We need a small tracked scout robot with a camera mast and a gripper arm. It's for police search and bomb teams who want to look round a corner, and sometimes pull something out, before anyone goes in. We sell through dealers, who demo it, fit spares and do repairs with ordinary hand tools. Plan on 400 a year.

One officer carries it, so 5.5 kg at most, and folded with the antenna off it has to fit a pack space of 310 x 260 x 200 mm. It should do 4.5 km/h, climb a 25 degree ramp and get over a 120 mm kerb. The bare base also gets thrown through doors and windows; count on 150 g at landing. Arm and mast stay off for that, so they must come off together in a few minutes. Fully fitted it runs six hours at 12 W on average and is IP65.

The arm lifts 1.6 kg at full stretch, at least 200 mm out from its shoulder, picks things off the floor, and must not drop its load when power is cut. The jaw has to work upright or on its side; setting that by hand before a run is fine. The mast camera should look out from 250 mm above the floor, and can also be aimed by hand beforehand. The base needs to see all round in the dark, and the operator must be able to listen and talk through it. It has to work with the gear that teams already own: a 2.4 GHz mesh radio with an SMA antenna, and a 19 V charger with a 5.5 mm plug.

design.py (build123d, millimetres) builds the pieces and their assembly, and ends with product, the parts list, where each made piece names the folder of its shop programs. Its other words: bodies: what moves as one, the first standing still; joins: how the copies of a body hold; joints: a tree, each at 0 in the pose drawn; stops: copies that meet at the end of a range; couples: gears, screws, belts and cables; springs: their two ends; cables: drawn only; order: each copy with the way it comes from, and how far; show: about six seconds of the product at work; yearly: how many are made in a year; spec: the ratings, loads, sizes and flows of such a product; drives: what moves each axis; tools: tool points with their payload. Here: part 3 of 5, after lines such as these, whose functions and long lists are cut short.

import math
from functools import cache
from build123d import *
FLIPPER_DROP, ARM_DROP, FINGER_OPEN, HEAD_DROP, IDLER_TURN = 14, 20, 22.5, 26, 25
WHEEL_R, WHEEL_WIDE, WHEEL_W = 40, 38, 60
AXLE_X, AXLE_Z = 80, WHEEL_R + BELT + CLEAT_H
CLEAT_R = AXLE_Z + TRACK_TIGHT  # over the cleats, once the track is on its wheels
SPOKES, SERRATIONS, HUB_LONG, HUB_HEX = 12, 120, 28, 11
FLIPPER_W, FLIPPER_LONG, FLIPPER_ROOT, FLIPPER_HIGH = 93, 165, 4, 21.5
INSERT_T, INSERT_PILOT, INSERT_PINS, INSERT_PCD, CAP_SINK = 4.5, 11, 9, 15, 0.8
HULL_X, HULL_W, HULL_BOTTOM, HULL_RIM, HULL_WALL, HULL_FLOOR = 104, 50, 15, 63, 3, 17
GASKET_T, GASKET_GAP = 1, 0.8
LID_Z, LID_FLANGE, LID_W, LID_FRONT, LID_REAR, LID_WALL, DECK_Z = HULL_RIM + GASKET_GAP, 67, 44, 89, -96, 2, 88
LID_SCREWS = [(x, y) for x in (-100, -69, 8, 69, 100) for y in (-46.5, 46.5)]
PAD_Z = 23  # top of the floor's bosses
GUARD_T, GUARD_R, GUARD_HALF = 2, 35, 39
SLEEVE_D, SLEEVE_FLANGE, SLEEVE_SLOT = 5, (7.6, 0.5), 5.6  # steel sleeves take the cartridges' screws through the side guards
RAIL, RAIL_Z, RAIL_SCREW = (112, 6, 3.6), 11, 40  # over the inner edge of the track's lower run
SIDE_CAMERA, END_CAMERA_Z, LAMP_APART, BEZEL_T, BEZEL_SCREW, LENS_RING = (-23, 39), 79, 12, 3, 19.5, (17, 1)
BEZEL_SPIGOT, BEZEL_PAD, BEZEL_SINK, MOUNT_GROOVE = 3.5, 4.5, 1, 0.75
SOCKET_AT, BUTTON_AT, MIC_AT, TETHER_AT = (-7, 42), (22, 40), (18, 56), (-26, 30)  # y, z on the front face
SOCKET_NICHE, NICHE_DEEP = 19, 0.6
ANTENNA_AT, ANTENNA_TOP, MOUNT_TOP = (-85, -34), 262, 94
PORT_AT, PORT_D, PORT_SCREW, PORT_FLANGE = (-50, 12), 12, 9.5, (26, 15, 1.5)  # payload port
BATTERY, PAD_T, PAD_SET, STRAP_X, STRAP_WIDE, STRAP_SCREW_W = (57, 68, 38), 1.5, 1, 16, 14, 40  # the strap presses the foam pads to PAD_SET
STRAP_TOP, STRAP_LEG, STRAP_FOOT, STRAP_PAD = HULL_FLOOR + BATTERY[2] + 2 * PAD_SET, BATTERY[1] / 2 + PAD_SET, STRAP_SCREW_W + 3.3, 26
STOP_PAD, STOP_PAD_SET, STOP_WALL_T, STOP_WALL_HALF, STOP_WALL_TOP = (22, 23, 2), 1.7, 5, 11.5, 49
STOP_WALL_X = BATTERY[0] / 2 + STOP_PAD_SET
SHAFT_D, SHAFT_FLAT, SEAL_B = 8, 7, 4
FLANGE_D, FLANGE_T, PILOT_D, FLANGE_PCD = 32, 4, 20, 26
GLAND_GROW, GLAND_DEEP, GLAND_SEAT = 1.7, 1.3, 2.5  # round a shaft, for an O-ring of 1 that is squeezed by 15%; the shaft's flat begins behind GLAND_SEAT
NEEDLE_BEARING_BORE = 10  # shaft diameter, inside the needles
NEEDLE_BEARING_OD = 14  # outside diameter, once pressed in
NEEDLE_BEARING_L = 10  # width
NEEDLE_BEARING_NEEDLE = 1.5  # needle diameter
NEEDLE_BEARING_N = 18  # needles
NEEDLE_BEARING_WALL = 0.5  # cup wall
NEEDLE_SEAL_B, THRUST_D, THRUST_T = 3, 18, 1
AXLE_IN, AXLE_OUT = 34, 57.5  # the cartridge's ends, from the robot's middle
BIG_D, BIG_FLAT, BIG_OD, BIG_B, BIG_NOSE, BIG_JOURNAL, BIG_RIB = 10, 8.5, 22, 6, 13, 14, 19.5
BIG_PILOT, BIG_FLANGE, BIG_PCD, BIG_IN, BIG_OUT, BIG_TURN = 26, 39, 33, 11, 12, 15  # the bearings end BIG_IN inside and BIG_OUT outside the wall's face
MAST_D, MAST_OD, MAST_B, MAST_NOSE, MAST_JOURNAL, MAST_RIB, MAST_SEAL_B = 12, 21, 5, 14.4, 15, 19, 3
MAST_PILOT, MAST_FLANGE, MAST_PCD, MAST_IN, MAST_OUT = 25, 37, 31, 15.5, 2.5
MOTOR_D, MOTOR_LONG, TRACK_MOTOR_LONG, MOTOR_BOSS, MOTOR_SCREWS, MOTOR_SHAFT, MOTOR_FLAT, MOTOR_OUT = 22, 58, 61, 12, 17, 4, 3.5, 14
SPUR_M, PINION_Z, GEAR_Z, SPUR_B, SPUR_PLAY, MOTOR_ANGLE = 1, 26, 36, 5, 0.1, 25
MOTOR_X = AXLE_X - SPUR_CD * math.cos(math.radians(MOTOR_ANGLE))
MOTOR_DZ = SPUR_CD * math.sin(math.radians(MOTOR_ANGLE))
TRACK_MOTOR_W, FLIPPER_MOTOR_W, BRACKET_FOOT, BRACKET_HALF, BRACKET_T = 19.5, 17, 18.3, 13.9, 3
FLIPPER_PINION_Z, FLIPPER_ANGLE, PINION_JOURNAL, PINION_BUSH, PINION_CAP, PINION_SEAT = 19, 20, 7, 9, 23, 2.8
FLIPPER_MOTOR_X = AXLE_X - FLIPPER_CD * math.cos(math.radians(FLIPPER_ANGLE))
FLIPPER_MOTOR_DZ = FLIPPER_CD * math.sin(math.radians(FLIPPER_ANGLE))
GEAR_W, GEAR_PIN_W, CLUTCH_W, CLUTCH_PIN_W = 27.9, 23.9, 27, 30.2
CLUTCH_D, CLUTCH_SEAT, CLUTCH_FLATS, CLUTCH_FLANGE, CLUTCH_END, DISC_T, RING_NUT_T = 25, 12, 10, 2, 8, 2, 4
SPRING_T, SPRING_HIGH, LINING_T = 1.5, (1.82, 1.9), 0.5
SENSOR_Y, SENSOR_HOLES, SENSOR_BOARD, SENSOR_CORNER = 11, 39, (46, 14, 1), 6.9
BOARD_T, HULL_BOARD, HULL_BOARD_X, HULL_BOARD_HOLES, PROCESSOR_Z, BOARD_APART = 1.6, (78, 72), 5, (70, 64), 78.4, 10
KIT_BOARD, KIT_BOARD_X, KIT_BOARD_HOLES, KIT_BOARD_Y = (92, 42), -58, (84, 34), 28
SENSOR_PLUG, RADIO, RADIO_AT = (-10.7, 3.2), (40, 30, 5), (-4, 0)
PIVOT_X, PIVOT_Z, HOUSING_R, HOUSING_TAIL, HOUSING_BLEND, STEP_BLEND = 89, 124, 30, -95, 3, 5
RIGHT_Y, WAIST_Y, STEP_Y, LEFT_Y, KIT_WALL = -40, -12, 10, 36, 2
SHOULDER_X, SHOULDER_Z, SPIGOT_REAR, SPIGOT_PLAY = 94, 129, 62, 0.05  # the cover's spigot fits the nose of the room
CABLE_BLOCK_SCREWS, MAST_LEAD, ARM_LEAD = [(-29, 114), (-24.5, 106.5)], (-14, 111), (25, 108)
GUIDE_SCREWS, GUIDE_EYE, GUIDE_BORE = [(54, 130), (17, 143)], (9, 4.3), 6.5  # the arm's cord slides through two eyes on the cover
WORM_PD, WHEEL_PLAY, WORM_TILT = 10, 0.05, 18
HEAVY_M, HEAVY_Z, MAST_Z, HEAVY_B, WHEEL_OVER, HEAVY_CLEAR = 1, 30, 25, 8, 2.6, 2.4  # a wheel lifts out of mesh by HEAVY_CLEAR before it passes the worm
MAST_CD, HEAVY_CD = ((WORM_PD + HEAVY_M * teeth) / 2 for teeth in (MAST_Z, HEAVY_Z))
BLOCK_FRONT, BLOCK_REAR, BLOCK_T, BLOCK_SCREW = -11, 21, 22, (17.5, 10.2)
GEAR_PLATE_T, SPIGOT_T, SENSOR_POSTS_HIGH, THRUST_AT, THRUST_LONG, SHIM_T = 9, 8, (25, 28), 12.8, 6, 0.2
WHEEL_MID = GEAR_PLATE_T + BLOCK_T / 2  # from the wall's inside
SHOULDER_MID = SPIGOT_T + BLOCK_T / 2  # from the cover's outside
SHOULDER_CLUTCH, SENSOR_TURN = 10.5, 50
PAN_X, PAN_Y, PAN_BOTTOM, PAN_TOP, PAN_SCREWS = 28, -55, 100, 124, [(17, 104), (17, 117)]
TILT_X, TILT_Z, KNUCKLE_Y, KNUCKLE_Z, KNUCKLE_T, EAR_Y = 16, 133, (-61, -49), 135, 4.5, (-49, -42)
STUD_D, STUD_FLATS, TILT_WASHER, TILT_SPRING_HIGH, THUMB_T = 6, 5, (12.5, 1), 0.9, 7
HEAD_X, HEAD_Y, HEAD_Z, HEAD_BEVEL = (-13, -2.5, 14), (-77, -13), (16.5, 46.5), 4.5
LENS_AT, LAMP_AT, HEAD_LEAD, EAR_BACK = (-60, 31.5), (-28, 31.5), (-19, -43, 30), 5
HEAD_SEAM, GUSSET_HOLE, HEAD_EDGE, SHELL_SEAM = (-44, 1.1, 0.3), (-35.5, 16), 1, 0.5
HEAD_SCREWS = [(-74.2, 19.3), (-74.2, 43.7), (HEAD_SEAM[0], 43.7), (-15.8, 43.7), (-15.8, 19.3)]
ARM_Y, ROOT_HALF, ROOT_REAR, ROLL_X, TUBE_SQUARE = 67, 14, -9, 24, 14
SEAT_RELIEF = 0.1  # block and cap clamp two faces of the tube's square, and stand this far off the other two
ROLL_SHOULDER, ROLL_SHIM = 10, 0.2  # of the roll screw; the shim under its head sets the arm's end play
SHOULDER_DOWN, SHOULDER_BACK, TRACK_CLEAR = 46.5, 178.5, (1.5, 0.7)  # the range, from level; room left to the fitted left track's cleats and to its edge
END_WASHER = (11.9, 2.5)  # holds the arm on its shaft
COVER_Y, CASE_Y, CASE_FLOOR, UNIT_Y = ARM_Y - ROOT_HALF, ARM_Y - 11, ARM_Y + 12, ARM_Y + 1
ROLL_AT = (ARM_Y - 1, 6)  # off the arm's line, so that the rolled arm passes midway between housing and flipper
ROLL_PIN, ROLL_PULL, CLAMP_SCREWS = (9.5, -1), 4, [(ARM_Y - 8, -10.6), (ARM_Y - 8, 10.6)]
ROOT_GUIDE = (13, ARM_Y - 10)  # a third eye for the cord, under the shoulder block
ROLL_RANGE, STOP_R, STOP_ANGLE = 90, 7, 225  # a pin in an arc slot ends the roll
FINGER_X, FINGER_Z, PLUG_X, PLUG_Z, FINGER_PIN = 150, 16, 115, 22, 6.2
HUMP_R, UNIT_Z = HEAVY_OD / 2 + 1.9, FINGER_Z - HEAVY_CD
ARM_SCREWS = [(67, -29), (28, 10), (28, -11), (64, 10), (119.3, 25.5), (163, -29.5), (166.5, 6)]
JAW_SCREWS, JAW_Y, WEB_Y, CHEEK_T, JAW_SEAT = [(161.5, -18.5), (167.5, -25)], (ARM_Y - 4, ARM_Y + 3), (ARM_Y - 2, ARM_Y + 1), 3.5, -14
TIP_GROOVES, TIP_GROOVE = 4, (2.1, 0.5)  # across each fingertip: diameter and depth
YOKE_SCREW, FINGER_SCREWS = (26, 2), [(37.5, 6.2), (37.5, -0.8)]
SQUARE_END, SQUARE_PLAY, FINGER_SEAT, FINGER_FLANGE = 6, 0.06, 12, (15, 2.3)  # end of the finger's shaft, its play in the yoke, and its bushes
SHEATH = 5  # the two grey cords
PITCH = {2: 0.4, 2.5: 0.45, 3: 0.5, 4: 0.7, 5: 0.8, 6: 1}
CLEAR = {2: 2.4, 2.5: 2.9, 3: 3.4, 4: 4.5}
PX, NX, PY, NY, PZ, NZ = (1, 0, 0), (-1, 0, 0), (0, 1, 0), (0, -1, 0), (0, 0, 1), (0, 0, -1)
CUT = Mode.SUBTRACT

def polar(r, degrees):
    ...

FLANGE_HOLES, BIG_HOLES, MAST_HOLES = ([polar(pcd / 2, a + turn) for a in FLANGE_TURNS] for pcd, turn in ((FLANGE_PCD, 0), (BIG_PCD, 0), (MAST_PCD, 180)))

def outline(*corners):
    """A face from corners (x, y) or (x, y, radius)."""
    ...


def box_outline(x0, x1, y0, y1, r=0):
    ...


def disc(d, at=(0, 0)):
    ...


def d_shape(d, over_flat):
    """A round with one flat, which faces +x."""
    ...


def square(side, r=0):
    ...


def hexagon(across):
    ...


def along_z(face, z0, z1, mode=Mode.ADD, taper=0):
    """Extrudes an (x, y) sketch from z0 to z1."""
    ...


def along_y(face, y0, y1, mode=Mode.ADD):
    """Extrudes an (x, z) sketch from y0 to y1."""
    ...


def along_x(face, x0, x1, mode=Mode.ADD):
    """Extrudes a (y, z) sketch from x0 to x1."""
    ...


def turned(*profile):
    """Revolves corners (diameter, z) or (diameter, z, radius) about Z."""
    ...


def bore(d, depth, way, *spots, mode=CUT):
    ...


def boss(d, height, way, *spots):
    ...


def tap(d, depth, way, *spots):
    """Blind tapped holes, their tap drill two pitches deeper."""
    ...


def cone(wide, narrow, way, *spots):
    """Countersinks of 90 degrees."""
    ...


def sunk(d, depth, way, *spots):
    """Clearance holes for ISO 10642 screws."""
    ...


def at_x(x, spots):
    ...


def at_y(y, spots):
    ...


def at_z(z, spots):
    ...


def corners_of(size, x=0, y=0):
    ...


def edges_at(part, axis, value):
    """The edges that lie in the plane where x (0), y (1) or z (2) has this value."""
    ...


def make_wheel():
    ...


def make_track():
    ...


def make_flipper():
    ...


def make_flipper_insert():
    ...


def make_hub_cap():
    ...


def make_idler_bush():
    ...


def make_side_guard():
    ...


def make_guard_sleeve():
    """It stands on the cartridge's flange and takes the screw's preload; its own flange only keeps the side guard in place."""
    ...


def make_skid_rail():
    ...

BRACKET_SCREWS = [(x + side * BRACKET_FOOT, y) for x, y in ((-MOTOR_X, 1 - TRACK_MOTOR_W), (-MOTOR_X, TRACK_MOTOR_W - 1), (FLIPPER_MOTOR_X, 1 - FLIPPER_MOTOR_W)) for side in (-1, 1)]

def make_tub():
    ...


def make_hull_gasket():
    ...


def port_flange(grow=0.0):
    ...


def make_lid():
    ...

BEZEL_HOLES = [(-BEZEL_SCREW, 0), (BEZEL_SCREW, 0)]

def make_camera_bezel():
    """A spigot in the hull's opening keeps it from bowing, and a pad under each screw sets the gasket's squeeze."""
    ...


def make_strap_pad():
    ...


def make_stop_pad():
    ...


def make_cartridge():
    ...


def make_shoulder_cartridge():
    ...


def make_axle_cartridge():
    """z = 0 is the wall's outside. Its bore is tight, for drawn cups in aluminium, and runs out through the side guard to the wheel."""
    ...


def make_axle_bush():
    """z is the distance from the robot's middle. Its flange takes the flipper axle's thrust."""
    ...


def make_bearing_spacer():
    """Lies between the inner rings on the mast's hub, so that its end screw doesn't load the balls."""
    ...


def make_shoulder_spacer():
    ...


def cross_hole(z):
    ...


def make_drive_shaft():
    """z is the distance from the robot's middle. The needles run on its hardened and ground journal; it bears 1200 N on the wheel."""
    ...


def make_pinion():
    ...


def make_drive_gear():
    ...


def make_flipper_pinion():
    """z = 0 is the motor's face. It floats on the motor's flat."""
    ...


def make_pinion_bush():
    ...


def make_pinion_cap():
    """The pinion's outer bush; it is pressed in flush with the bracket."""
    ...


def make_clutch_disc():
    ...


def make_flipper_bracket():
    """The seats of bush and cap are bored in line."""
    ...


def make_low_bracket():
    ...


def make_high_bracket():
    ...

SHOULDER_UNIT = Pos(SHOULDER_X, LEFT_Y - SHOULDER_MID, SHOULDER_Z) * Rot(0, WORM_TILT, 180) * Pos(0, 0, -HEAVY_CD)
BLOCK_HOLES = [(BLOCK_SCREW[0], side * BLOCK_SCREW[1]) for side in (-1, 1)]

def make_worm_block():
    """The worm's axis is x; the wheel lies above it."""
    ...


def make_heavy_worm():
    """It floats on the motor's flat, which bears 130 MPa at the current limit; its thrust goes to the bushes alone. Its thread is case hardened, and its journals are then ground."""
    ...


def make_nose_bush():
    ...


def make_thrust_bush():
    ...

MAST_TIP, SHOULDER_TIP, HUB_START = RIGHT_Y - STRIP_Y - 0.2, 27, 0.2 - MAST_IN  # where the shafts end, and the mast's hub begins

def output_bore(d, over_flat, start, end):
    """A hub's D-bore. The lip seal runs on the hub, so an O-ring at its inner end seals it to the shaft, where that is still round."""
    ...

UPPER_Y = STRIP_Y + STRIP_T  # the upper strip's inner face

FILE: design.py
def make_head_front():
    (_, seam, face), (y0, y1), (z0, z1), b = HEAD_X, HEAD_Y, HEAD_Z, HEAD_BEVEL
    with BuildPart() as shell:
        along_x(box_outline(y0, y1, z0, z1, 1), seam, face)
        along_z(outline((seam, y0), (face - b, y0), (face, y0 + b), (face, y1 - b), (face - b, y1), (seam, y1)), z0, z1, Mode.INTERSECT)
        along_y(outline((face - b, z1), (face, z1), (face, z1 - b)), y0, y1, CUT)
        along_x(outline((EAR_Y[0], z0), (EAR_Y[0], -EAR_BACK, 1), (EAR_Y[1], -EAR_BACK, 1), (EAR_Y[1], EAR_BACK), (EAR_Y[1] + 10, z0)), seam, face)  # ear with its gusset
        along_x(outline((EAR_Y[0], EAR_BACK, 1), (EAR_Y[0], -EAR_BACK, 1), (EAR_Y[1], -EAR_BACK, 1), (EAR_Y[1], EAR_BACK, 1)), -EAR_BACK, seam)  # wall behind the stud
        along_y(outline((face - 7, -EAR_BACK), (face, -EAR_BACK), (face, 7 - EAR_BACK)), *EAR_Y, CUT)
        bore(4, 7, PY, (0, EAR_Y[0], 0))
        for (y, z), room, clear, window in ((LENS_AT, 23, 13, 16.1), (LAMP_AT, 21, 11, 13.1)):
            bore(room, face - seam - 4.5, PX, (seam, y, z))
            bore(clear, face - seam, PX, (seam, y, z))
            bore(window, 3, NX, (face, y, z))
        along_x(box_outline(LENS_AT[0], LAMP_AT[0], z0 + 5.5, z1 - 5.5), seam, face - 4.5, CUT)
        cone(20, 16.1, NX, (face, *LENS_AT))
        cone(14.3, 13.1, NX, (face, *LAMP_AT))
        for y, z in HEAD_SCREWS:  # scallops for the screws' heads
            dy, dz = (y > y1 - 5) - (y < y0 + 5), 1 if z > z1 - 5 else -1
            along_x(box_outline(y - 2.3 + 5 * min(dy, 0), y + 2.3 + 5 * max(dy, 0), z - 2.3 + 5 * min(dz, 0), z + 2.3 + 5 * max(dz, 0), 2.2), face - b, face, CUT)
        bore(CLEAR[2], face - seam, PX, *at_x(seam, HEAD_SCREWS))
        y, wide, deep = HEAD_SEAM
        along_z(box_outline(seam, face, y - wide / 2, y + wide / 2), z1 - deep, z1, CUT)  # seam between camera and lamp
        bore(2, 3, NX, (face, *GUSSET_HOLE))
    return shell.part


def make_head_rear():
    (back, seam, _), (y0, y1), (z0, z1), (x, y, z) = HEAD_X, HEAD_Y, HEAD_Z, HEAD_LEAD
    with BuildPart() as shell:
        along_x(box_outline(y0, y1, z0, z1, 1), back, seam)
        chamfer(edges_at(shell, 0, back), HEAD_EDGE - 0.1)
        chamfer(edges_at(shell, 0, seam), SHELL_SEAM)
        along_x(box_outline(y - 6, y + 6, z, z1 - 3, 2.5), x - 5, back)  # the cable enters this boss from below
        chamfer(edges_at(shell, 0, x - 5), HEAD_EDGE)
        along_x(box_outline(y0 + 5, y1 - 5, z0 + 3, z1 - 5.5, 6), back + 2, seam, CUT)
        bore(7, seam - x + 3.5, NX, (seam, y, z + 7.5))
        bore(7, 7.5, PZ, (x, y, z))
        tap(2, 5.2, NX, *at_x(seam, HEAD_SCREWS))
    return shell.part


# ---------------------------------------------------------------- arm and gripper

TUBE_END, TUBE_SEAT = ARM_Y + 1 - LEFT_Y, SHOULDER_TIP + 0.2


def make_shoulder_tube():
    """z = 0 is the cover's outside."""
    neck = COVER_Y - LEFT_Y
    with BuildPart() as tube:
        turned((0, BIG_OUT), (BIG_NOSE, BIG_OUT), (BIG_JOURNAL - 0.02, BIG_OUT + 0.5), (BIG_JOURNAL - 0.02, neck), (0, neck))
        along_z(square(TUBE_SQUARE, 2), neck, TUBE_END)
        output_bore(BIG_D, BIG_FLAT, BIG_OUT, TUBE_SEAT)
        bore(END_WASHER[0] + 0.1, TUBE_END - TUBE_SEAT, NZ, (0, 0, TUBE_END))
    return tube.part


def make_shoulder_washer():
    """It bears all round the tube's bore, on 40 mm2, and is too thick to dish: its screw clamps tube, inner rings and spacer."""
    d, thick = END_WASHER
    with BuildPart() as washer:
        turned((4.3, 0), (d, 0), (d, thick), (4.3, thick))
    return washer.part


ROLL_PIN_AT, ROLLED_PIN_AT, ROLL_STOP = ((ROLL_AT[0] + y, ROLL_AT[1] + z) for y, z in (ROLL_PIN, (ROLL_PIN[1], -ROLL_PIN[0]), polar(STOP_R, STOP_ANGLE)))
SPLIT = 0.15  # half of the gap that lets the cap clamp
KNOB_SEAT = ROOT_REAR - 0.3


def root_half(x0, x1):
    along_x(box_outline(ARM_Y - ROOT_HALF, ARM_Y + ROOT_HALF, -ROOT_HALF, ROOT_HALF, 1.5), x0, x1)
    along_x(box_outline(COVER_Y - 5, ARM_Y + 3.5, -TUBE_SQUARE / 2 - SEAT_RELIEF, TUBE_SQUARE / 2 + SEAT_RELIEF, 2.1), -TUBE_SQUARE / 2, TUBE_SQUARE / 2, CUT)


def make_shoulder_block():
    with BuildPart() as block:
        root_half(SPLIT, ROLL_X - 0.05)
        bore(6.02, ROLL_X, PX, (0, *ROLL_AT))  # ISO 7379 shoulder screw 6 x 10
        bore(10.5, ROLL_X - ROLL_SHOULDER + ROLL_SHIM, PX, (0, *ROLL_AT))
        bore(6.2, 17, PX, (0, *ROLL_PIN_AT))
        bore(4, ROLL_X, PX, (0, *ROLL_PIN_AT))
        tap(3, 8.5, PX, *at_x(SPLIT, CLAMP_SCREWS))
        bore(2, 3, NX, (ROLL_X - 0.05, *ROLL_STOP))
        tap(3, 4.8, PZ, (*ROOT_GUIDE, -ROOT_HALF))
    return block.part


def make_shoulder_cap():
    with BuildPart() as cap:
        root_half(ROOT_REAR, -SPLIT)
        bore(3.8, -ROOT_REAR, PX, (ROOT_REAR, *ROLL_PIN_AT))
        bore(CLEAR[3], -ROOT_REAR, PX, *at_x(ROOT_REAR, CLAMP_SCREWS))
    return cap.part


def make_roll_pin():
    """z runs along the arm; the rear end is M3, with a shoulder that the knob is drawn against."""
    with BuildPart() as pin:
        turned((0, -18), (2.4, -18), (3, -17.7), (3, KNOB_SEAT - 1.8), (2.3, KNOB_SEAT - 1.8), (2.3, KNOB_SEAT), (3.7, KNOB_SEAT), (3.7, ROLL_PULL - SPLIT), (4.4, ROLL_PULL - SPLIT), (4.4, 15),
               (6, 15), (6, 17), (3.96, 17), (3.96, ROLL_X + 2.5), (3, ROLL_X + 3.3), (0, ROLL_X + 3.3))
    return pin.part


ROLL_SPRING = (0.6, 5.8, 15 + SPLIT)  # wire, outside, fitted length


def make_roll_spring():
    wire, outer, fitted = ROLL_SPRING
    with BuildPart() as spring:
        along_z(disc(outer) - disc(outer - 2 * wire), 0, fitted)
    return spring.part


def make_roll_knob():
    with BuildPart() as knob:
        turned((3, 0), (7, 0), (7, 3), (13, 3), (14, 3.5), (14, 9), (12.4, 9.8), (3, 9.8))  # M3
    return knob.part


def arm_side():
    front, top = FINGER_X + HUMP_R, FINGER_Z + HUMP_R
    return outline((ROLL_X, 14), (33, 14, 2), (36, 13, 4.2), (PLUG_X, 13, 2.1), (PLUG_X, top, 3), (front, top, HUMP_R - 0.2), (front, 9.5, 4.2), (171.5, 6.5, 3), (171.5, -33, 5), (66, -33, 4), (42, -17.5, 30), (ROLL_X, -15))


def track_relief():
    """The left track round its front wheel, as the arm sees it at the lower end of its range."""
    return Rot(0, 0, SHOULDER_DOWN) * disc(2 * (CLEAT_R + TRACK_CLEAR[0]), (AXLE_X - SHOULDER_X, AXLE_Z - SHOULDER_Z))


@cache
def make_arm_case():
    far, room = ARM_Y + ROOT_HALF, arm_room(11.5, FINGER_Z + HUMP_R - 1.5, HUMP_R - 1.7)
    with BuildPart() as case:
        along_y(arm_side(), CASE_Y, far)
        along_y(room, CASE_Y, ARM_Y + 7.6, CUT)  # room for motor, worm unit and wheel
        along_y(arm_room(8.8, 26.3, 9) & room, CASE_Y, CASE_FLOOR, CUT)
        along_y(outline((36, 20), (36, 10.3, 3.1), (PLUG_X, 10.3, 3.1), (PLUG_X, 27.8, 3), (180, 27.8), (180, 40), (100, 40)), ARM_Y + 9, far, CUT)  # rebate along the top
        along_y(track_relief(), WHEEL_W - TRACK_CLEAR[1], far, CUT)
        with BuildSketch(Plane.YZ.offset(ROLL_X)):
            SlotArc(Edge.make_circle(STOP_R, Plane((*ROLL_AT, 0)), STOP_ANGLE - ROLL_RANGE, STOP_ANGLE), 2.2)
        extrude(amount=2.3, mode=CUT)
        along_y(outline((157, -40), (180, -40), (180, -8), (171.5, -8), (171.5, JAW_SEAT, 2), (157, JAW_SEAT, 3.1)), JAW_Y[0], far, CUT)  # seat of the fixed finger
        bore(3, JAW_Y[0] - CASE_Y, PY, *at_y(CASE_Y, JAW_SCREWS))
        bore(FINGER_SEAT, 2, PY, (FINGER_X, CASE_FLOOR, FINGER_Z))
        bore(FINGER_FLANGE[0] + 0.5, 2 - RECESS_T, PY, (FINGER_X, CASE_FLOOR, FINGER_Z))
        sunk(3, 2, NY, *((FINGER_X - x, far, UNIT_Z + z) for x, z in BLOCK_HOLES))
        tap(2, 5.7, PY, *at_y(CASE_Y, ARM_SCREWS))
        bore(2, JAW_Y[0] - CASE_Y, PY, *at_y(CASE_Y, ARM_SCREWS[5:6]))
        tap(5, 10.7, PX, (ROLL_X, *ROLL_AT))
        for d, deep in ((4, 4), (3.8, 5)):  # the two roll positions
            bore(d, deep, PX, *at_x(ROLL_X, (ROLL_PIN_AT, ROLLED_PIN_AT)))
        bore(8, 10, PX, (PLUG_X, UNIT_Y, PLUG_Z))  # M8 x 0.75
    return case.part


def arm_room(over_motor, over_wheel, r):
    front, low = FINGER_X + HUMP_R - 1.5, JAW_SEAT + 1.7
    return outline((40, 7, 3.1), (40, -13, 3.1), (68.5, -16.3, 20), (90, -31, 6), (154, -31, 3.1), (154, low, 2), (163.9, low, 3.1), (163.9, 6.4, 2), (front, 10.8, 4), (front, over_wheel, r),
                   (123, over_wheel, 3.1), (123, over_motor, 2), (69, over_motor, 3.1), (66.5, 7, 1))


RECESS_T, COVER_EDGE = 1.5, 1.5

def make_arm_cover():
    with BuildPart() as cover:
        along_y(arm_side(), COVER_Y, CASE_Y)
        chamfer([e for e in edges_at(cover, 1, COVER_Y) if e.center().X > ROLL_X + 0.1], COVER_EDGE)
        loft([Plane.XZ.offset(-COVER_Y) * box_outline(108, 149, -12, 4, 7.9), Plane.XZ.offset(2 - COVER_Y) * box_outline(110, 147, -10, 2, 5.9)], ruled=True)  # raised pad
        along_y(outline((138.5, 40), (138.5, 4.8, 11), (158, 3.4, 6), (162, 1.5, 3.1), (180, 1.5), (180, 40)), COVER_Y - 3, CASE_Y - RECESS_T, CUT)  # room for the yoke's cheek
        bore(FINGER_SEAT, 3, NY, (FINGER_X, CASE_Y, FINGER_Z))
        bore(CLEAR[2], 3, NY, *at_y(CASE_Y, ARM_SCREWS))
        cone(4.4, CLEAR[2], PY, *at_y(CASE_Y - RECESS_T, ARM_SCREWS[-1:]))
    return cover.part


def tip_grooves(start, end):
    """Across a fingertip's face, which runs from start to end with the metal on its left."""
    (d, deep), way = TIP_GROOVE, Vector(end) - Vector(start)
    out = way.normalized().cross(Vector(PZ)) * (d / 2 - deep)
    for k in range(TIP_GROOVES):
        along_y(disc(d, tuple(Vector(start) + way * ((k + 0.5) / TIP_GROOVES) + out)[:2]), *JAW_Y, CUT)


def make_fixed_finger():
    with BuildPart() as finger:
        along_y(outline((157.2, -33), (220, -33, 2.1), (222, -34.5), (237, -34.5, 1), (237, -28.5, 1), (226, -25.5), (222, -27, 4), (184, -25, 42), (173.5, 5), (171.7, 5), (171.7, JAW_SEAT - 0.2, 1.6), (157.2, JAW_SEAT - 0.2, 3.3)), *JAW_Y)
        tip_grooves((236.3, -28.3), (226.4, -25.6))
        for face, web in zip(JAW_Y, WEB_Y):  # a thin web behind the gripping flange
            along_y(outline((171.7, -40), (220, -40), (220, -29.5, 2.1), (182.2, -27.6, 44.5), (170, 7.4), (165, 7.4), (165, JAW_SEAT + 1.4), (171.7, JAW_SEAT + 1.4)), face, web, CUT)
        bore(9, 8, PY, (180, JAW_Y[0], -22))
        bore(3, 8, PY, (190.5, JAW_Y[0], -26.5))
        bore(CLEAR[3], 8, PY, *at_y(JAW_Y[0], JAW_SCREWS))
    return finger.part


NEAR_CHEEK, FAR_CHEEK = CASE_Y - RECESS_T - 0.4, ARM_Y + ROOT_HALF + 0.4  # their inner faces


def cheek_side():
    return outline((-10.5, -10.5, 10.4), (33, -10.5, 2), (33, 6, 2), (28, 11, 2), (-10.5, 10.5, 10.4))


def make_finger_yoke():
    """x runs out along the finger from its pivot."""
    with BuildPart() as yoke:
        along_y(cheek_side(), FAR_CHEEK, FAR_CHEEK + CHEEK_T)
        along_y(cheek_side() & box_outline(22, 40, -20, 20), NEAR_CHEEK, FAR_CHEEK)  # bridge
        along_y(outline((26, -8.4), (33, -8.4), (33, -6, 2.1), (42, -6, 3), (42, 10.5, 3), (26, 10.5)), JAW_Y[1], JAW_Y[1] + 6)  # tongue for the finger
        along_y(square(SQUARE_END), FAR_CHEEK, FAR_CHEEK + CHEEK_T, CUT)
        tap(3, 7.5, PY, *at_y(NEAR_CHEEK, [YOKE_SCREW]))
        bore(3, 6, PY, *at_y(JAW_Y[1], FINGER_SCREWS))
    return yoke.part


def make_yoke_cheek():
    with BuildPart() as cheek:
        along_y(cheek_side(), NEAR_CHEEK - CHEEK_T, NEAR_CHEEK)
        chamfer(edges_at(cheek, 1, NEAR_CHEEK - CHEEK_T), 1)
        bore(SHAFT_D + 0.02, 2.3, NY, (0, NEAR_CHEEK, 0))
        sunk(3, CHEEK_T, PY, *at_y(NEAR_CHEEK - CHEEK_T, [YOKE_SCREW]))
    return cheek.part


def make_moving_finger():
    behind_flange = [(63.4, 3.7, 11.5), (82, -39, 2.1), (96, -40.5), (96, 20)]
    with BuildPart() as finger:
        along_y(outline((33.2, -9.5), (62, 0.7, 9), (80, -40.5, 2.1), (79.5, -43), (89, -45.5, 1), (90.5, -40.5, 1), (87.7, -39.7, 1.6), (73, 12.5, 7), (33.2, 10.5)), *JAW_Y)
        tip_grooves((79.7, -43.05), (88.4, -45.35))
        along_y(outline((30, 20), (30, -7.8), *behind_flange), JAW_Y[0], WEB_Y[0], CUT)
        along_y(outline((42, 20), (42, -3.7, 2.1), *behind_flange), WEB_Y[1], JAW_Y[1], CUT)
        bore(3, 8, PY, (69.5, JAW_Y[0], 7.3))
        sunk(3, 8, PY, *at_y(WEB_Y[0], FINGER_SCREWS))
    return finger.part


def make_finger_shaft():
    """z is the distance from the wheel's middle, toward the far cheek."""
    start, seat, d = NEAR_CHEEK - 2 - UNIT_Y, FAR_CHEEK - UNIT_Y, SHAFT_D - 0.01
    end, collar = seat + CHEEK_T - 0.2, CASE_Y + FINGER_FLANGE[1] + 0.05 - UNIT_Y
    with BuildPart() as shaft:
        turned((0, start), (d - 0.8, start), (d, start + 0.4), (d, collar), (11, collar), (11, -HEAVY_B / 2), (d, -HEAVY_B / 2), (d, end - 0.4), (d - 0.8, end), (0, end))
        along_z(disc(2 * SHAFT_D) - square(SQUARE_END - SQUARE_PLAY), seat, end, CUT)
        tap(3, 6.5, NZ, (0, 0, end))
        cross_hole(FINGER_PIN)
    return shaft.part


FINGER_GLAND = (SHAFT_D + GLAND_GROW, GLAND_DEEP)  # the yoke's cheek shuts its O-ring in


def make_finger_bush():
    (flange, high), (gland, deep), inner, outer = FINGER_FLANGE, FINGER_GLAND, SHAFT_D + 0.03, FINGER_SEAT + 0.04
    with BuildPart() as bush:
        turned((gland, -RECESS_T), (outer - 0.4, -RECESS_T), (outer, 0.2 - RECESS_T), (outer, 0), (flange, 0), (flange, high), (inner, high), (inner, deep - RECESS_T), (gland, deep - RECESS_T))
    return bush.part


# ---------------------------------------------------------------- circuit boards

def circuit_board(size, holes, thick, corner=2):
    with BuildPart() as board:
        along_z(box_outline(-size[0] / 2, size[0] / 2, -size[1] / 2, size[1] / 2, corner), 0, thick)
        bore(2.7, thick, PZ, *at_z(0, holes))
    return board.part


def make_drive_board():
    return circuit_board(HULL_BOARD, corners_of(HULL_BOARD_HOLES), BOARD_T)


def make_processor_board():
    return circuit_board(HULL_BOARD, corners_of(HULL_BOARD_HOLES), BOARD_T)


def make_kit_board():
    return circuit_board(KIT_BOARD, corners_of(KIT_BOARD_HOLES), BOARD_T)


def make_sensor_board():
    return circuit_board(SENSOR_BOARD, [(-SENSOR_HOLES / 2, 0), (SENSOR_HOLES / 2, 0)], SENSOR_BOARD[2], SENSOR_CORNER)


# ---------------------------------------------------------------- bought parts, modelled simply

def screw_shank(d, length):
    return [(0, -length), (d - 0.7 * PITCH[d] * 2, -length), (d, 0.7 * PITCH[d] - length)]


@cache
def cap_screw(d, length):
    """ISO 4762."""
    head = {2: 3.8, 2.5: 4.5, 3: 5.5, 4: 7}[d]
    with BuildPart() as screw:
        turned(*screw_shank(d, length), (d, 0), (head, 0), (head, 0.9 * d), (head - 0.2 * d, d), (0, d))
        along_z(hexagon(0.8 * d), 0.45 * d, d, CUT)
    return screw.part


@cache
def button_screw(d, length):
    """ISO 7380."""
    head, high = {2.5: (4.7, 1.4), 3: (5.7, 1.65), 4: (7.6, 2.2)}[d]
    with BuildPart() as screw:
        turned(*screw_shank(d, length), (d, 0), (head, 0), (head, 0.15 * high), (0.85 * head, 0.55 * high), (0.5 * head, high), (0, high))
        along_z(hexagon(0.62 * d), 0.35 * high, high, CUT)
    return screw.part


@cache
def flat_screw(d, length):
    """ISO 10642."""
    with BuildPart() as screw:
        turned(*screw_shank(d, length), (d, -0.62 * d), (2.24 * d, 0), (0, 0))
        along_z(hexagon(0.62 * d), -0.4 * d, 0, CUT)
    return screw.part


@cache
def set_screw(d, length):
    """ISO 4026."""
    with BuildPart() as screw:
        turned(*screw_shank(d, length), (d, 0), (0, 0))
        along_z(hexagon(0.5 * d), -0.45 * d, 0, CUT)
    return screw.part


@cache
def ring(inner, outer, high):
    with BuildPart() as part:
        turned((inner, 0), (outer, 0), (outer, high), (inner, high))
    return part.part


@cache
def round_part(*profile):
    with BuildPart() as part:
        turned(*profile)
    return part.part


@cache
def hex_nut(d, across, high, collar=0.0):
    with BuildPart() as nut:
        along_z(hexagon(across), 0, high)
        if collar:
            turned((0, high), (across - 0.4, high), (across - 0.4, high + collar, 0.8), (0, high + collar))
        bore(d, high + collar, PZ, (0, 0, 0))
    return nut.part


@cache
def standoff(high):
    """M2.5, male below and female above."""
    with BuildPart() as post:
        along_z(hexagon(4.5), 0, high)
        turned(*screw_shank(2.5, 5), (2.5, 0), (0, 0))
        bore(2.5, 6, NZ, (0, 0, high))
    return post.part


@cache
def shaft_seal(d, outer, wide=SEAL_B):
    lip = min(1.5, (outer - d) / 4)
    return round_part((d, wide - 2.5), (d + lip, wide - 3), (d + lip, wide - 1.4), (outer - 1.4, wide - 1.4), (outer - 1.4, 0), (outer, 0), (outer, wide), (d + 1, wide), (d, wide - 1.8))


def disc_spring(high, d=CLUTCH_D, thick=SPRING_T):
    """DIN 2093, with a bore of 12.2, pressed to this height."""
    return round_part((d - 2, 0), (d, 0), (d, thick), (14.2, high), (12.2, high), (12.2, high - thick))


def make_tilt_spring():
    """DIN 2093 A 12.5, its inner edge down."""
    return round_part((6.2, 0), (7.2, 0), (12.5, TILT_SPRING_HIGH - 0.7), (12.5, TILT_SPRING_HIGH), (11.5, TILT_SPRING_HIGH), (6.2, 0.7))


def make_needle_bearing_cup():
    with BuildPart() as cup:
        Cylinder(NEEDLE_BEARING_OD / 2, NEEDLE_BEARING_L)
        fillet(cup.edges().filter_by(GeomType.CIRCLE), 0.8 * NEEDLE_BEARING_WALL)  # drawn and rolled over
        Cylinder(NEEDLE_BEARING_OD / 2 - NEEDLE_BEARING_WALL, NEEDLE_BEARING_L - 2 * NEEDLE_BEARING_WALL, mode=Mode.SUBTRACT)
        Cylinder(NEEDLE_BEARING_BORE / 2 + 0.2 * NEEDLE_BEARING_NEEDLE, NEEDLE_BEARING_L, mode=Mode.SUBTRACT)  # the lips keep the cage in
    return Pos(0, 0, NEEDLE_BEARING_L / 2) * cup.part


def make_needle_bearing_needles():
    middle, room = (NEEDLE_BEARING_BORE + NEEDLE_BEARING_NEEDLE) / 2, NEEDLE_BEARING_L - 2 * NEEDLE_BEARING_WALL
    with BuildPart() as needles:
        Cylinder(middle + 0.25 * NEEDLE_BEARING_NEEDLE, room - 0.2)  # the cage
        Cylinder(middle - 0.2 * NEEDLE_BEARING_NEEDLE, room, mode=Mode.SUBTRACT)
        with PolarLocations(middle, NEEDLE_BEARING_N):
            Cylinder(NEEDLE_BEARING_NEEDLE / 2 - 0.01, room - 0.4 * NEEDLE_BEARING_NEEDLE - 0.6)
    return Pos(0, 0, NEEDLE_BEARING_L / 2) * needles.part


def o_ring(inner, cord):
    with BuildPart() as seal:
        Torus((inner + cord) / 2, cord / 2)
    return seal.part


def make_gear_motor(long=MOTOR_LONG):
    with BuildPart() as motor:
        r = MOTOR_D
        turned((0, -long), (r - 2, -long), (r - 2, 7 - long), (r, 7 - long), (r, -24.5), (r - 0.8, -24.5), (r - 0.8, -24), (r, -24), (r, 0), (MOTOR_BOSS - 0.03, 0), (MOTOR_BOSS - 0.03, 2), (0, 2))
        bore(MOTOR_SHAFT + 0.1, 8, NZ, (0, 0, 2))
        bore(2.5, 4.5, NZ, (-MOTOR_SCREWS / 2, 0, 0), (MOTOR_SCREWS / 2, 0, 0))
    return motor.part


def make_motor_shaft():
    with BuildPart() as shaft:
        along_z(disc(MOTOR_SHAFT - 0.01), -5.95, 3)
        along_z(d_shape(MOTOR_SHAFT - 0.01, MOTOR_FLAT - 0.01), 3, MOTOR_OUT)
    return shaft.part


def make_ring_nut():
    with BuildPart() as nut:
        turned((CLUTCH_SEAT, 0), (18, 0), (22, 1), (22, RING_NUT_T), (CLUTCH_SEAT, RING_NUT_T))
        with PolarLocations(11, 4):
            Box(4, 3, 2 * RING_NUT_T, mode=CUT)
    return nut.part


def make_battery():
    with BuildPart() as pack:
        along_y(box_outline(-BATTERY[0] / 2, BATTERY[0] / 2, 0, BATTERY[2], 9), -BATTERY[1] / 2, BATTERY[1] / 2)
    return pack.part


def make_hull_camera():
    """The lens ends at z = 0."""
    with BuildPart() as camera:
        along_z(box_outline(-15, 15, -6.3, 6.3, 3), -8.2, -7)
        turned((0, -7), (10.4, -7), (10.4, 0), (8, 0), (5, -1.2), (0, -0.7))
        boss(5.9, 7.4, PZ, (-LAMP_APART, 0, -7), (LAMP_APART, 0, -7))
        with Locations((-LAMP_APART, 0, -0.6), (LAMP_APART, 0, -0.6)):
            Sphere(2.2)
    return camera.part


def make_port_cap():
    y, z = (t - s for t, s in zip(TETHER_AT, SOCKET_AT))
    with BuildPart() as cap:
        along_x(disc(13.5), 1 - NICHE_DEEP, 2.8)
        along_x(disc(5.4), -3, 1)
        along_x(outline((-1.5, -5), (0.5, -5), (-1, z - 0.9, 6), (y, z - 0.9), (y, z + 0.9), (-2.6, z + 0.9, 4.4)), 1, 2)  # tether
        along_x(disc(6, (y, z)), 0, 2.4)  # its screw squeezes this eye to 2, and so is sealed
        bore(2.6, 2.4, PX, (0, y, z))
    return cap.part


def make_payload_socket():
    """z = 0 is the face that its flange seals on. A key in its mouth clocks the plug."""
    with BuildPart() as socket:
        along_z(port_flange(), 0, PORT_FLANGE[2])
        boss(PORT_D, 9, NZ, (0, 0, 0))
        along_z(d_shape(9.1, 8.1), -5, PORT_FLANGE[2], CUT)
        cone(10.5, 7.1, NZ, (0, 0, PORT_FLANGE[2]))
        bore(CLEAR[2.5], PORT_FLANGE[2], PZ, (-PORT_SCREW, 0, 0), (PORT_SCREW, 0, 0))
    return socket.part


def make_payload_plug():
    """Its nose floats in its flange, and finds the socket's funnel."""
    with BuildPart() as plug:
        along_z(d_shape(9, 8), -10.5, 0)
        chamfer(edges_at(plug, 2, -10.5), 0.6)
        along_z(port_flange(), -PORT_FLANGE[2], 0)
        boss(PORT_D, 8, PZ, (0, 0, 0))
        bore(CLEAR[2.5], PORT_FLANGE[2], NZ, (-PORT_SCREW, 0, 0), (PORT_SCREW, 0, 0))
    return plug.part


SMA, SMA_PITCH, SMA_SPAN = 6.35, 0.706, (1.5, 8)  # 1/4-36 UNS


def make_antenna_socket():
    with BuildPart() as socket:
        turned((0, -5.5), (8, -5.5), (8, 0), (SMA, 0), (SMA, SMA_SPAN[1]), (0, SMA_SPAN[1]))
        along_z(hexagon(10), 0, SMA_SPAN[0])
    return socket.part


def make_antenna_sleeve():
    """It covers a coil spring, on a ferrule that is screwed down onto the mount: a push on the whip bends the spring, and doesn't lever the SMA stud."""
    foot, socket = SMA_SPAN
    return round_part((12, foot + 0.3), (12, 0), (16, 0), (15.5, 42), (14, 66), (11.5, 82), (11, 114), (0, 114), (0, socket + 0.2), (SMA, socket + 0.2), (SMA, foot + 0.3))


def make_antenna_whip():
    top = ANTENNA_TOP - MOUNT_TOP
    return round_part((0, 114), (9, 114), (8.4, top, 4.1), (0, top))


def make_disc_screw():
    with BuildPart() as screw:
        turned(*screw_shank(3, 8), (3, 0), (6, 0), (6, 2.8), (5.2, 3.2), (0, 3.2))
        along_z(box_outline(-4, 4, -0.4, 0.4), 2, 3.2, CUT)
    return screw.part


def make_roll_screw():
    with BuildPart() as screw:
        turned(*screw_shank(5, 19.5), (5, -ROLL_SHOULDER), (5.98, -ROLL_SHOULDER), (5.98, 0), (10, 0), (10, 4.5), (0, 4.5))
        along_z(hexagon(3), 2, 4.5, CUT)
    return screw.part


def make_gland():
    with BuildPart() as gland:
        turned((SHEATH, -5), (8, -5), (8, 0), (9, 0), (9, 10), (10.5, 10), (9, 13.5), (SHEATH, 13.5))
        along_z(hexagon(11) - disc(7), 0, 2)
        along_z(hexagon(11) - disc(7), 4, 10.5)
    return gland.part


ELBOW_HIGH, ELBOW_LONG = 9, 17


def make_elbow_gland():
    """The cord comes in from +x."""
    with BuildPart() as gland:
        turned((0, -5), (8, -5), (8, 0), (0, 0))
        along_z(hexagon(11), 0, 2)
        along_z(square(10, 1.5), 2, ELBOW_HIGH + 5)
        boss(9, ELBOW_LONG, PX, (0, 0, ELBOW_HIGH))
        along_x(Pos(0, ELBOW_HIGH) * hexagon(11), 7.5, ELBOW_LONG - 3)
        bore(SHEATH + 1, ELBOW_HIGH + 8, PZ, (0, 0, -5))
        bore(SHEATH, ELBOW_LONG, PX, (0, 0, ELBOW_HIGH))
    return gland.part


CLIP_AT = (31, UPPER_Y + 4)


def make_cable_clip():
    x, z = PAN_SCREWS[0]
    with BuildPart() as clip:
        along_z(box_outline(x - 4, CLIP_AT[0], UPPER_Y, UPPER_Y + 1) + disc(8, CLIP_AT) - disc(SHEATH, CLIP_AT), z - 6, z + 5)
        bore(3.2, 1, PY, (x, UPPER_Y, z))
    return clip.part


def make_cord_guide():
    """Its foot lies on z = 0; the cord runs along y."""
    with BuildPart() as guide:
        along_y(box_outline(-4, GUIDE_EYE[0], 0, 1) + disc(GUIDE_BORE + 2, GUIDE_EYE) - disc(GUIDE_BORE, GUIDE_EYE), -4, 4)
        bore(3.2, 1, PZ, (0, 0, 0))
    return guide.part


def make_radio_module():
    with BuildPart() as module:
        along_z(box_outline(-RADIO[0] / 2, RADIO[0] / 2, -RADIO[1] / 2, RADIO[1] / 2, 1), 0, RADIO[2])
    return module.part


# ---------------------------------------------------------------- places

def outward(side, x, w, z):
    """A frame whose z points away from the robot's middle, right (-1) or left (1), and whose y is up."""
    return Location(Plane((x, side * w, z), x_dir=(-side, 0, 0), z_dir=(0, side, 0)))


def facing(way, *spots):
    return [Location(Plane(p, z_dir=way)) for p in spots]


def lift(z):
    return Pos(0, 0, z)


def spin(degrees):
    return Rot(0, 0, degrees)


FLIP, SIDES = Rot(180, 0, 0), (-1, 1)
REAR = [outward(s, -AXLE_X, 0, AXLE_Z) for s in SIDES]
FRONT = [outward(s, AXLE_X, 0, AXLE_Z) for s in SIDES]
FLIPPERS = [FRONT[0] * spin(-FLIPPER_DROP), FRONT[1] * spin(180 + FLIPPER_DROP)]
IDLERS = [f * lift(WHEEL_W) * spin(IDLER_TURN) for f in FRONT]
HUB_CAPS = [*(f * lift(WHEEL_W + HUB_LONG) for f in REAR), *(f * lift(FLIPPER_W + FLIPPER_ROOT - CAP_SINK) for f in FLIPPERS)]
KIT_WALLS = [outward(-1, PIVOT_X, -RIGHT_Y, PIVOT_Z), outward(1, SHOULDER_X, LEFT_Y, SHOULDER_Z)]
OUTPUTS = [KIT_WALLS[0], KIT_WALLS[1] * spin(ARM_DROP)]
CARTRIDGES = [*(f * lift(HULL_W) for f in REAR + FRONT), KIT_WALLS[0] * spin(-WORM_TILT), KIT_WALLS[1] * spin(-BIG_TURN)]
BEARINGS = [CARTRIDGES[4] * lift(z) for z in (-MAST_IN, MAST_OUT - MAST_B)]
BIG_BEARINGS = [CARTRIDGES[5] * lift(z) for z in (-BIG_IN, BIG_OUT - BIG_B)]
NEEDLE_BEARINGS = [f * lift(w) for f in REAR for w in (AXLE_IN + 0.2, AXLE_IN + NEEDLE_BEARING_L + 0.3)]
RAILS = [outward(s, 0, HULL_W + FLANGE_T + GUARD_T, RAIL_Z) for s in SIDES]

MAST = Pos(PIVOT_X, 0, PIVOT_Z)
HEAD = MAST * Pos(TILT_X, 0, TILT_Z) * Rot(0, HEAD_DROP, 0)
HEAD_INLET = HEAD * Pos(*HEAD_LEAD)
TILT = HEAD * Pos(0, EAR_Y[0], 0) * Rot(90, 0, 0)
PAN = MAST * Pos(PAN_X, PAN_Y, 0)
ARM = Pos(SHOULDER_X, 0, SHOULDER_Z) * Rot(0, ARM_DROP, 0)
FINGER = ARM * Pos(FINGER_X, 0, FINGER_Z) * Rot(0, -FINGER_OPEN, 0)
FINGER_SHAFT = FINGER * Pos(0, UNIT_Y, 0) * Rot(-90, 0, 0)
FINGER_BUSHES = [FINGER_SHAFT * lift(ARM_Y + ROOT_HALF - RECESS_T - UNIT_Y) * FLIP, FINGER_SHAFT * lift(CASE_Y - UNIT_Y)]
ROLL_LOCK = ARM * Pos(0, *ROLL_PIN_AT) * Rot(0, 90, 0)
ROLL_HEAD = ARM * Pos(ROLL_X - ROLL_SHOULDER, *ROLL_AT) * Rot(0, -90, 0)
ARM_PLUG = ARM * Pos(PLUG_X, UNIT_Y, PLUG_Z) * Rot(0, -90, 0)
ELBOW = outward(1, ARM_LEAD[0], LEFT_Y, ARM_LEAD[1])
CORD_GUIDES = [*(Location(Plane(p, x_dir=NZ, z_dir=PY)) for p in at_y(LEFT_Y, GUIDE_SCREWS)), ARM * Location(Plane((*ROOT_GUIDE, -ROOT_HALF), x_dir=NY, z_dir=NZ))]

WORM_WHEELS = [MAST * Pos(0, RIGHT_Y + KIT_WALL + WHEEL_MID, 0) * Rot(0, WORM_TILT, 180), SHOULDER_UNIT * lift(HEAVY_CD)]
UNITS = [WORM_WHEELS[0] * lift(-MAST_CD), SHOULDER_UNIT, ARM * Pos(FINGER_X, UNIT_Y, UNIT_Z) * spin(180)]
WORMS = [f * Rot(0, 90, 0) for f in UNITS]

BRACKETS = [*(outward(s, -MOTOR_X, TRACK_MOTOR_W, AXLE_Z) for s in SIDES), outward(-1, FLIPPER_MOTOR_X, FLIPPER_MOTOR_W, AXLE_Z)]
SPUR_MOTORS = [f * Pos(0, dz) for f, dz in zip(BRACKETS, (-MOTOR_DZ, MOTOR_DZ, -FLIPPER_MOTOR_DZ))]
SPUR_SHAFTS = [f * spin(a) for f, a in zip(SPUR_MOTORS, (180 - MOTOR_ANGLE, -MOTOR_ANGLE, FLIPPER_ANGLE))]  # a tooth points at the gear
PINIONS = [f * lift(GEAR_W - TRACK_MOTOR_W) for f in SPUR_SHAFTS[:2]]
WORM_SHAFTS = [f * lift(BLOCK_REAR) * FLIP for f in WORMS]
CLUTCHES = [f * lift(z) * FLIP for f, z in zip([FLIPPERS[0], *OUTPUTS], (CLUTCH_W - SPUR_B, -KIT_WALL - WHEEL_MID - HEAVY_B / 2, -SHOULDER_MID - HEAVY_B / 2 - LINING_T))]
SENSORS = [Pos(AXLE_X, SENSOR_Y, PAD_Z + 12) * spin(90), CARTRIDGES[4] * lift(-KIT_WALL - GEAR_PLATE_T - SENSOR_POSTS_HIGH[0] - SENSOR_BOARD[2]),
           KIT_WALLS[1] * spin(180 + SENSOR_TURN) * lift(-SPIGOT_T - SENSOR_POSTS_HIGH[1] - SENSOR_BOARD[2])]
SENSOR_SCREWS = [f * Pos(s * SENSOR_HOLES / 2, 0) for f in (SENSORS[0] * lift(SENSOR_BOARD[2]), SENSORS[1] * FLIP, SENSORS[2] * FLIP) for s in SIDES]
BEZELS = [outward(s, SIDE_CAMERA[0], HULL_W + GASKET_GAP, SIDE_CAMERA[1]) for s in SIDES]
CAMERAS = [*(f * lift(BEZEL_T - 1) for f in BEZELS), *(Location(Plane((x, 0, END_CAMERA_Z), x_dir=PY, z_dir=way)) for x, way in ((LID_FRONT - 1, PX), (LID_REAR + 1, NX)))]
PROCESSOR = Pos(HULL_BOARD_X, 0, PROCESSOR_Z + BOARD_T) * FLIP
DRIVE_BOARD = PROCESSOR * lift(BOARD_T + BOARD_APART)
KIT_CONTROLLER = outward(-1, KIT_BOARD_X, -KIT_BOARD_Y, PIVOT_Z)
LENSES = [HEAD * f for f in facing(PX, *at_x(HEAD_X[2] - 3, (LENS_AT, LAMP_AT)))]
CARTRIDGE_SCREWS = [f * Pos(*p, FLANGE_T) for f in CARTRIDGES[:4] for p in FLANGE_HOLES]
STOP_PADS = [Location(Plane((s * STOP_WALL_X, 0, STOP_WALL_TOP - STOP_PAD[1] / 2), x_dir=PY, z_dir=(-s, 0, 0))) for s in SIDES]
STRAP_PADS = [*(Pos(STRAP_X, s * BATTERY[1] / 4, STRAP_TOP) * FLIP for s in SIDES), *(outward(s, STRAP_X, STRAP_LEG, (STRAP_TOP + PAD_Z) / 2) * FLIP for s in SIDES)]
BEZEL_SCREWS = [f * Pos(*p, BEZEL_T - BEZEL_SINK) for f in BEZELS for p in BEZEL_HOLES]

if __name__ == "__main__":
    wheel, track, flipper, cap, guard = make_wheel(), make_track(), make_flipper(), make_hub_cap(), make_side_guard()
    cartridge, pilot_ring, motor_shaft, rail = make_axle_cartridge(), o_ring(PILOT_D - 1.6, 1), make_motor_shaft(), make_skid_rail()
    needle_cup, needles = make_needle_bearing_cup(), make_needle_bearing_needles()
    motor, track_motor, axle_bush, cord_guide = make_gear_motor(), make_gear_motor(TRACK_MOTOR_LONG), make_axle_bush(), make_cord_guide()
    insert, bush, drive_shaft, drive_gear, pinion = make_flipper_insert(), make_idler_bush(), make_drive_shaft(), make_drive_gear(), make_pinion()
    clutch_disc, ring_nut, bezel, camera, sensor = make_clutch_disc(), make_ring_nut(), make_camera_bezel(), make_hull_camera(), make_sensor_board()
    worm_block, heavy_worm, disc_screw = make_worm_block(), make_heavy_worm(), make_disc_screw()
    nose_bush, thrust_bush, finger_bush, small_pin = make_nose_bush(), make_thrust_bush(), make_finger_bush(), ring(1.2, 2, 5)
    guard_sleeve, stop_pad, strap_pad = make_guard_sleeve(), make_stop_pad(), make_strap_pad()
    deck_knob = round_part(*screw_shank(4, 10), (4, 0), (12, 0), (12, 1.2), (10, 2), (8, 2), (8, 6), (7, 6.5), (5, 6.5), (5, 6), (0, 6))
    grommet = round_part((SHEATH, -1), (9, -1), (9, 0), (7.3, 0), (7.3, 4.5), (SHEATH, 4.5))  # squeezed into holes of 7
    window = round_part((0, 0), (13, 0), (13, 1), (0, 1))
    vent = round_part((0, -5), (6, -5), (6, 0), (15, 0), (15, 1.5), (13, 2.5), (0, 2.5))
    assembly = Compound(children=[
        Location() * make_tub(),  # Hull tub-1
        lift(HULL_RIM - 0.1) * make_hull_gasket(),  # Hull gasket-1
        Location() * make_lid(),  # Hull lid-1
        *[f * button_screw(2.5, 8) for f in facing(PZ, *at_z(LID_FLANGE, LID_SCREWS))],  # Lid screw
        *[outward(-1, 0, w, AXLE_Z) * guard for w in (HULL_W + FLANGE_T, -HULL_W - FLANGE_T - GUARD_T)],  # Side guard
        *[f * rail for f in RAILS],  # Skid rail
        *[f * Pos(s * RAIL_SCREW, 0, -GUARD_T) * FLIP * cap_screw(2, 6) for f in RAILS for s in SIDES],  # Rail screw
        *[f * cartridge for f in CARTRIDGES[:4]],  # Axle cartridge
        CARTRIDGES[4] * make_cartridge(),  # Kit cartridge-1
        CARTRIDGES[5] * make_shoulder_cartridge(),  # Shoulder cartridge-1
        *[f * lift(-1.3) * pilot_ring for f in CARTRIDGES[:4]],  # Cartridge ring
        CARTRIDGES[4] * lift(-1.3) * o_ring(MAST_PILOT - 1.6, 1),  # Mast ring-1
        CARTRIDGES[5] * lift(-1.3) * o_ring(BIG_PILOT - 1.6, 1),  # Shoulder ring-1
        *[f * needle_cup for f in NEEDLE_BEARINGS],  # Needle cup
        *[f * needles for f in NEEDLE_BEARINGS],  # Needle rollers
        *[f * lift(w) * ring(NEEDLE_BEARING_BORE + 0.1, THRUST_D, THRUST_T) for f in REAR for w in (AXLE_IN - THRUST_T - 0.05, AXLE_OUT + 0.05)],  # Thrust washer
        *[f * axle_bush for f in FRONT],  # Axle bush
        *[f * ring(MAST_D, 14.9, MAST_B) for f in BEARINGS],  # Inner ring
        *[f * ring(14.92, MAST_OD, MAST_B) for f in BEARINGS],  # Outer ring
        *[f * ring(BIG_D, 13.8, BIG_B) for f in BIG_BEARINGS],  # Shoulder inner ring
        *[f * ring(13.82, BIG_OD, BIG_B) for f in BIG_BEARINGS],  # Shoulder outer ring
        CARTRIDGES[4] * make_bearing_spacer(),  # Bearing spacer-1
        CARTRIDGES[5] * make_shoulder_spacer(),  # Shoulder spacer-1
        CARTRIDGES[4] * lift(MAST_OUT) * shaft_seal(MAST_JOURNAL, MAST_OD, MAST_SEAL_B),  # Shaft seal-1
        CARTRIDGES[5] * lift(BIG_OUT) * shaft_seal(BIG_JOURNAL, BIG_OD),  # Shoulder seal-1
        *[f * lift(AXLE_OUT - NEEDLE_SEAL_B - 0.2) * shaft_seal(NEEDLE_BEARING_BORE, NEEDLE_BEARING_OD, NEEDLE_SEAL_B) for f in REAR],  # Drive seal
        *[f * lift(AXLE_OUT - SEAL_B - 0.2) * shaft_seal(SHAFT_D, NEEDLE_BEARING_OD) for f in FRONT],  # Axle seal
        *[f * guard_sleeve for f in CARTRIDGE_SCREWS],  # Guard sleeve

        *[f * button_screw(3, 12) for f in [s * lift(GUARD_T + SLEEVE_FLANGE[1]) for s in CARTRIDGE_SCREWS] + [CARTRIDGES[4] * Pos(*p, FLANGE_T) for p in MAST_HOLES]],  # Cartridge screw
        *[CARTRIDGES[5] * Pos(*p, FLANGE_T) * button_screw(3, 10) for p in BIG_HOLES],  # Flange screw
        BRACKETS[0] * make_low_bracket(),  # Low bracket-1
        BRACKETS[1] * make_high_bracket(),  # High bracket-1
        BRACKETS[2] * make_flipper_bracket(),  # Flipper bracket-1
        *[f * button_screw(3, 10) for f in facing(PZ, *at_z(PAD_Z + 5, BRACKET_SCREWS))],  # Bracket screw
        *[f * track_motor for f in SPUR_MOTORS[:2]],  # Track motor
        *[f * motor_shaft for f in SPUR_SHAFTS[:2]],  # Track motor shaft
        SPUR_MOTORS[2] * motor,  # Flipper motor-1
        SPUR_SHAFTS[2] * motor_shaft,  # Flipper motor shaft-1
        *[f * Pos(s * MOTOR_SCREWS / 2, 0, BRACKET_T) * button_screw(2.5, 6) for f in SPUR_MOTORS for s in SIDES],  # Motor screw
        *[f * pinion for f in PINIONS],  # Pinion
        *[f * Pos(5.5, 0, -2.5) * Rot(0, 90, 0) * set_screw(2.5, 4) for f in PINIONS],  # Pinion screw
        SPUR_SHAFTS[2] * make_flipper_pinion(),  # Flipper pinion-1
        SPUR_MOTORS[2] * make_pinion_bush(),  # Pinion bush-1
        SPUR_MOTORS[2] * make_pinion_cap(),  # Pinion cap-1
        *[f * drive_shaft for f in REAR],  # Drive shaft
        *[f * drive_gear for f in REAR],  # Drive gear
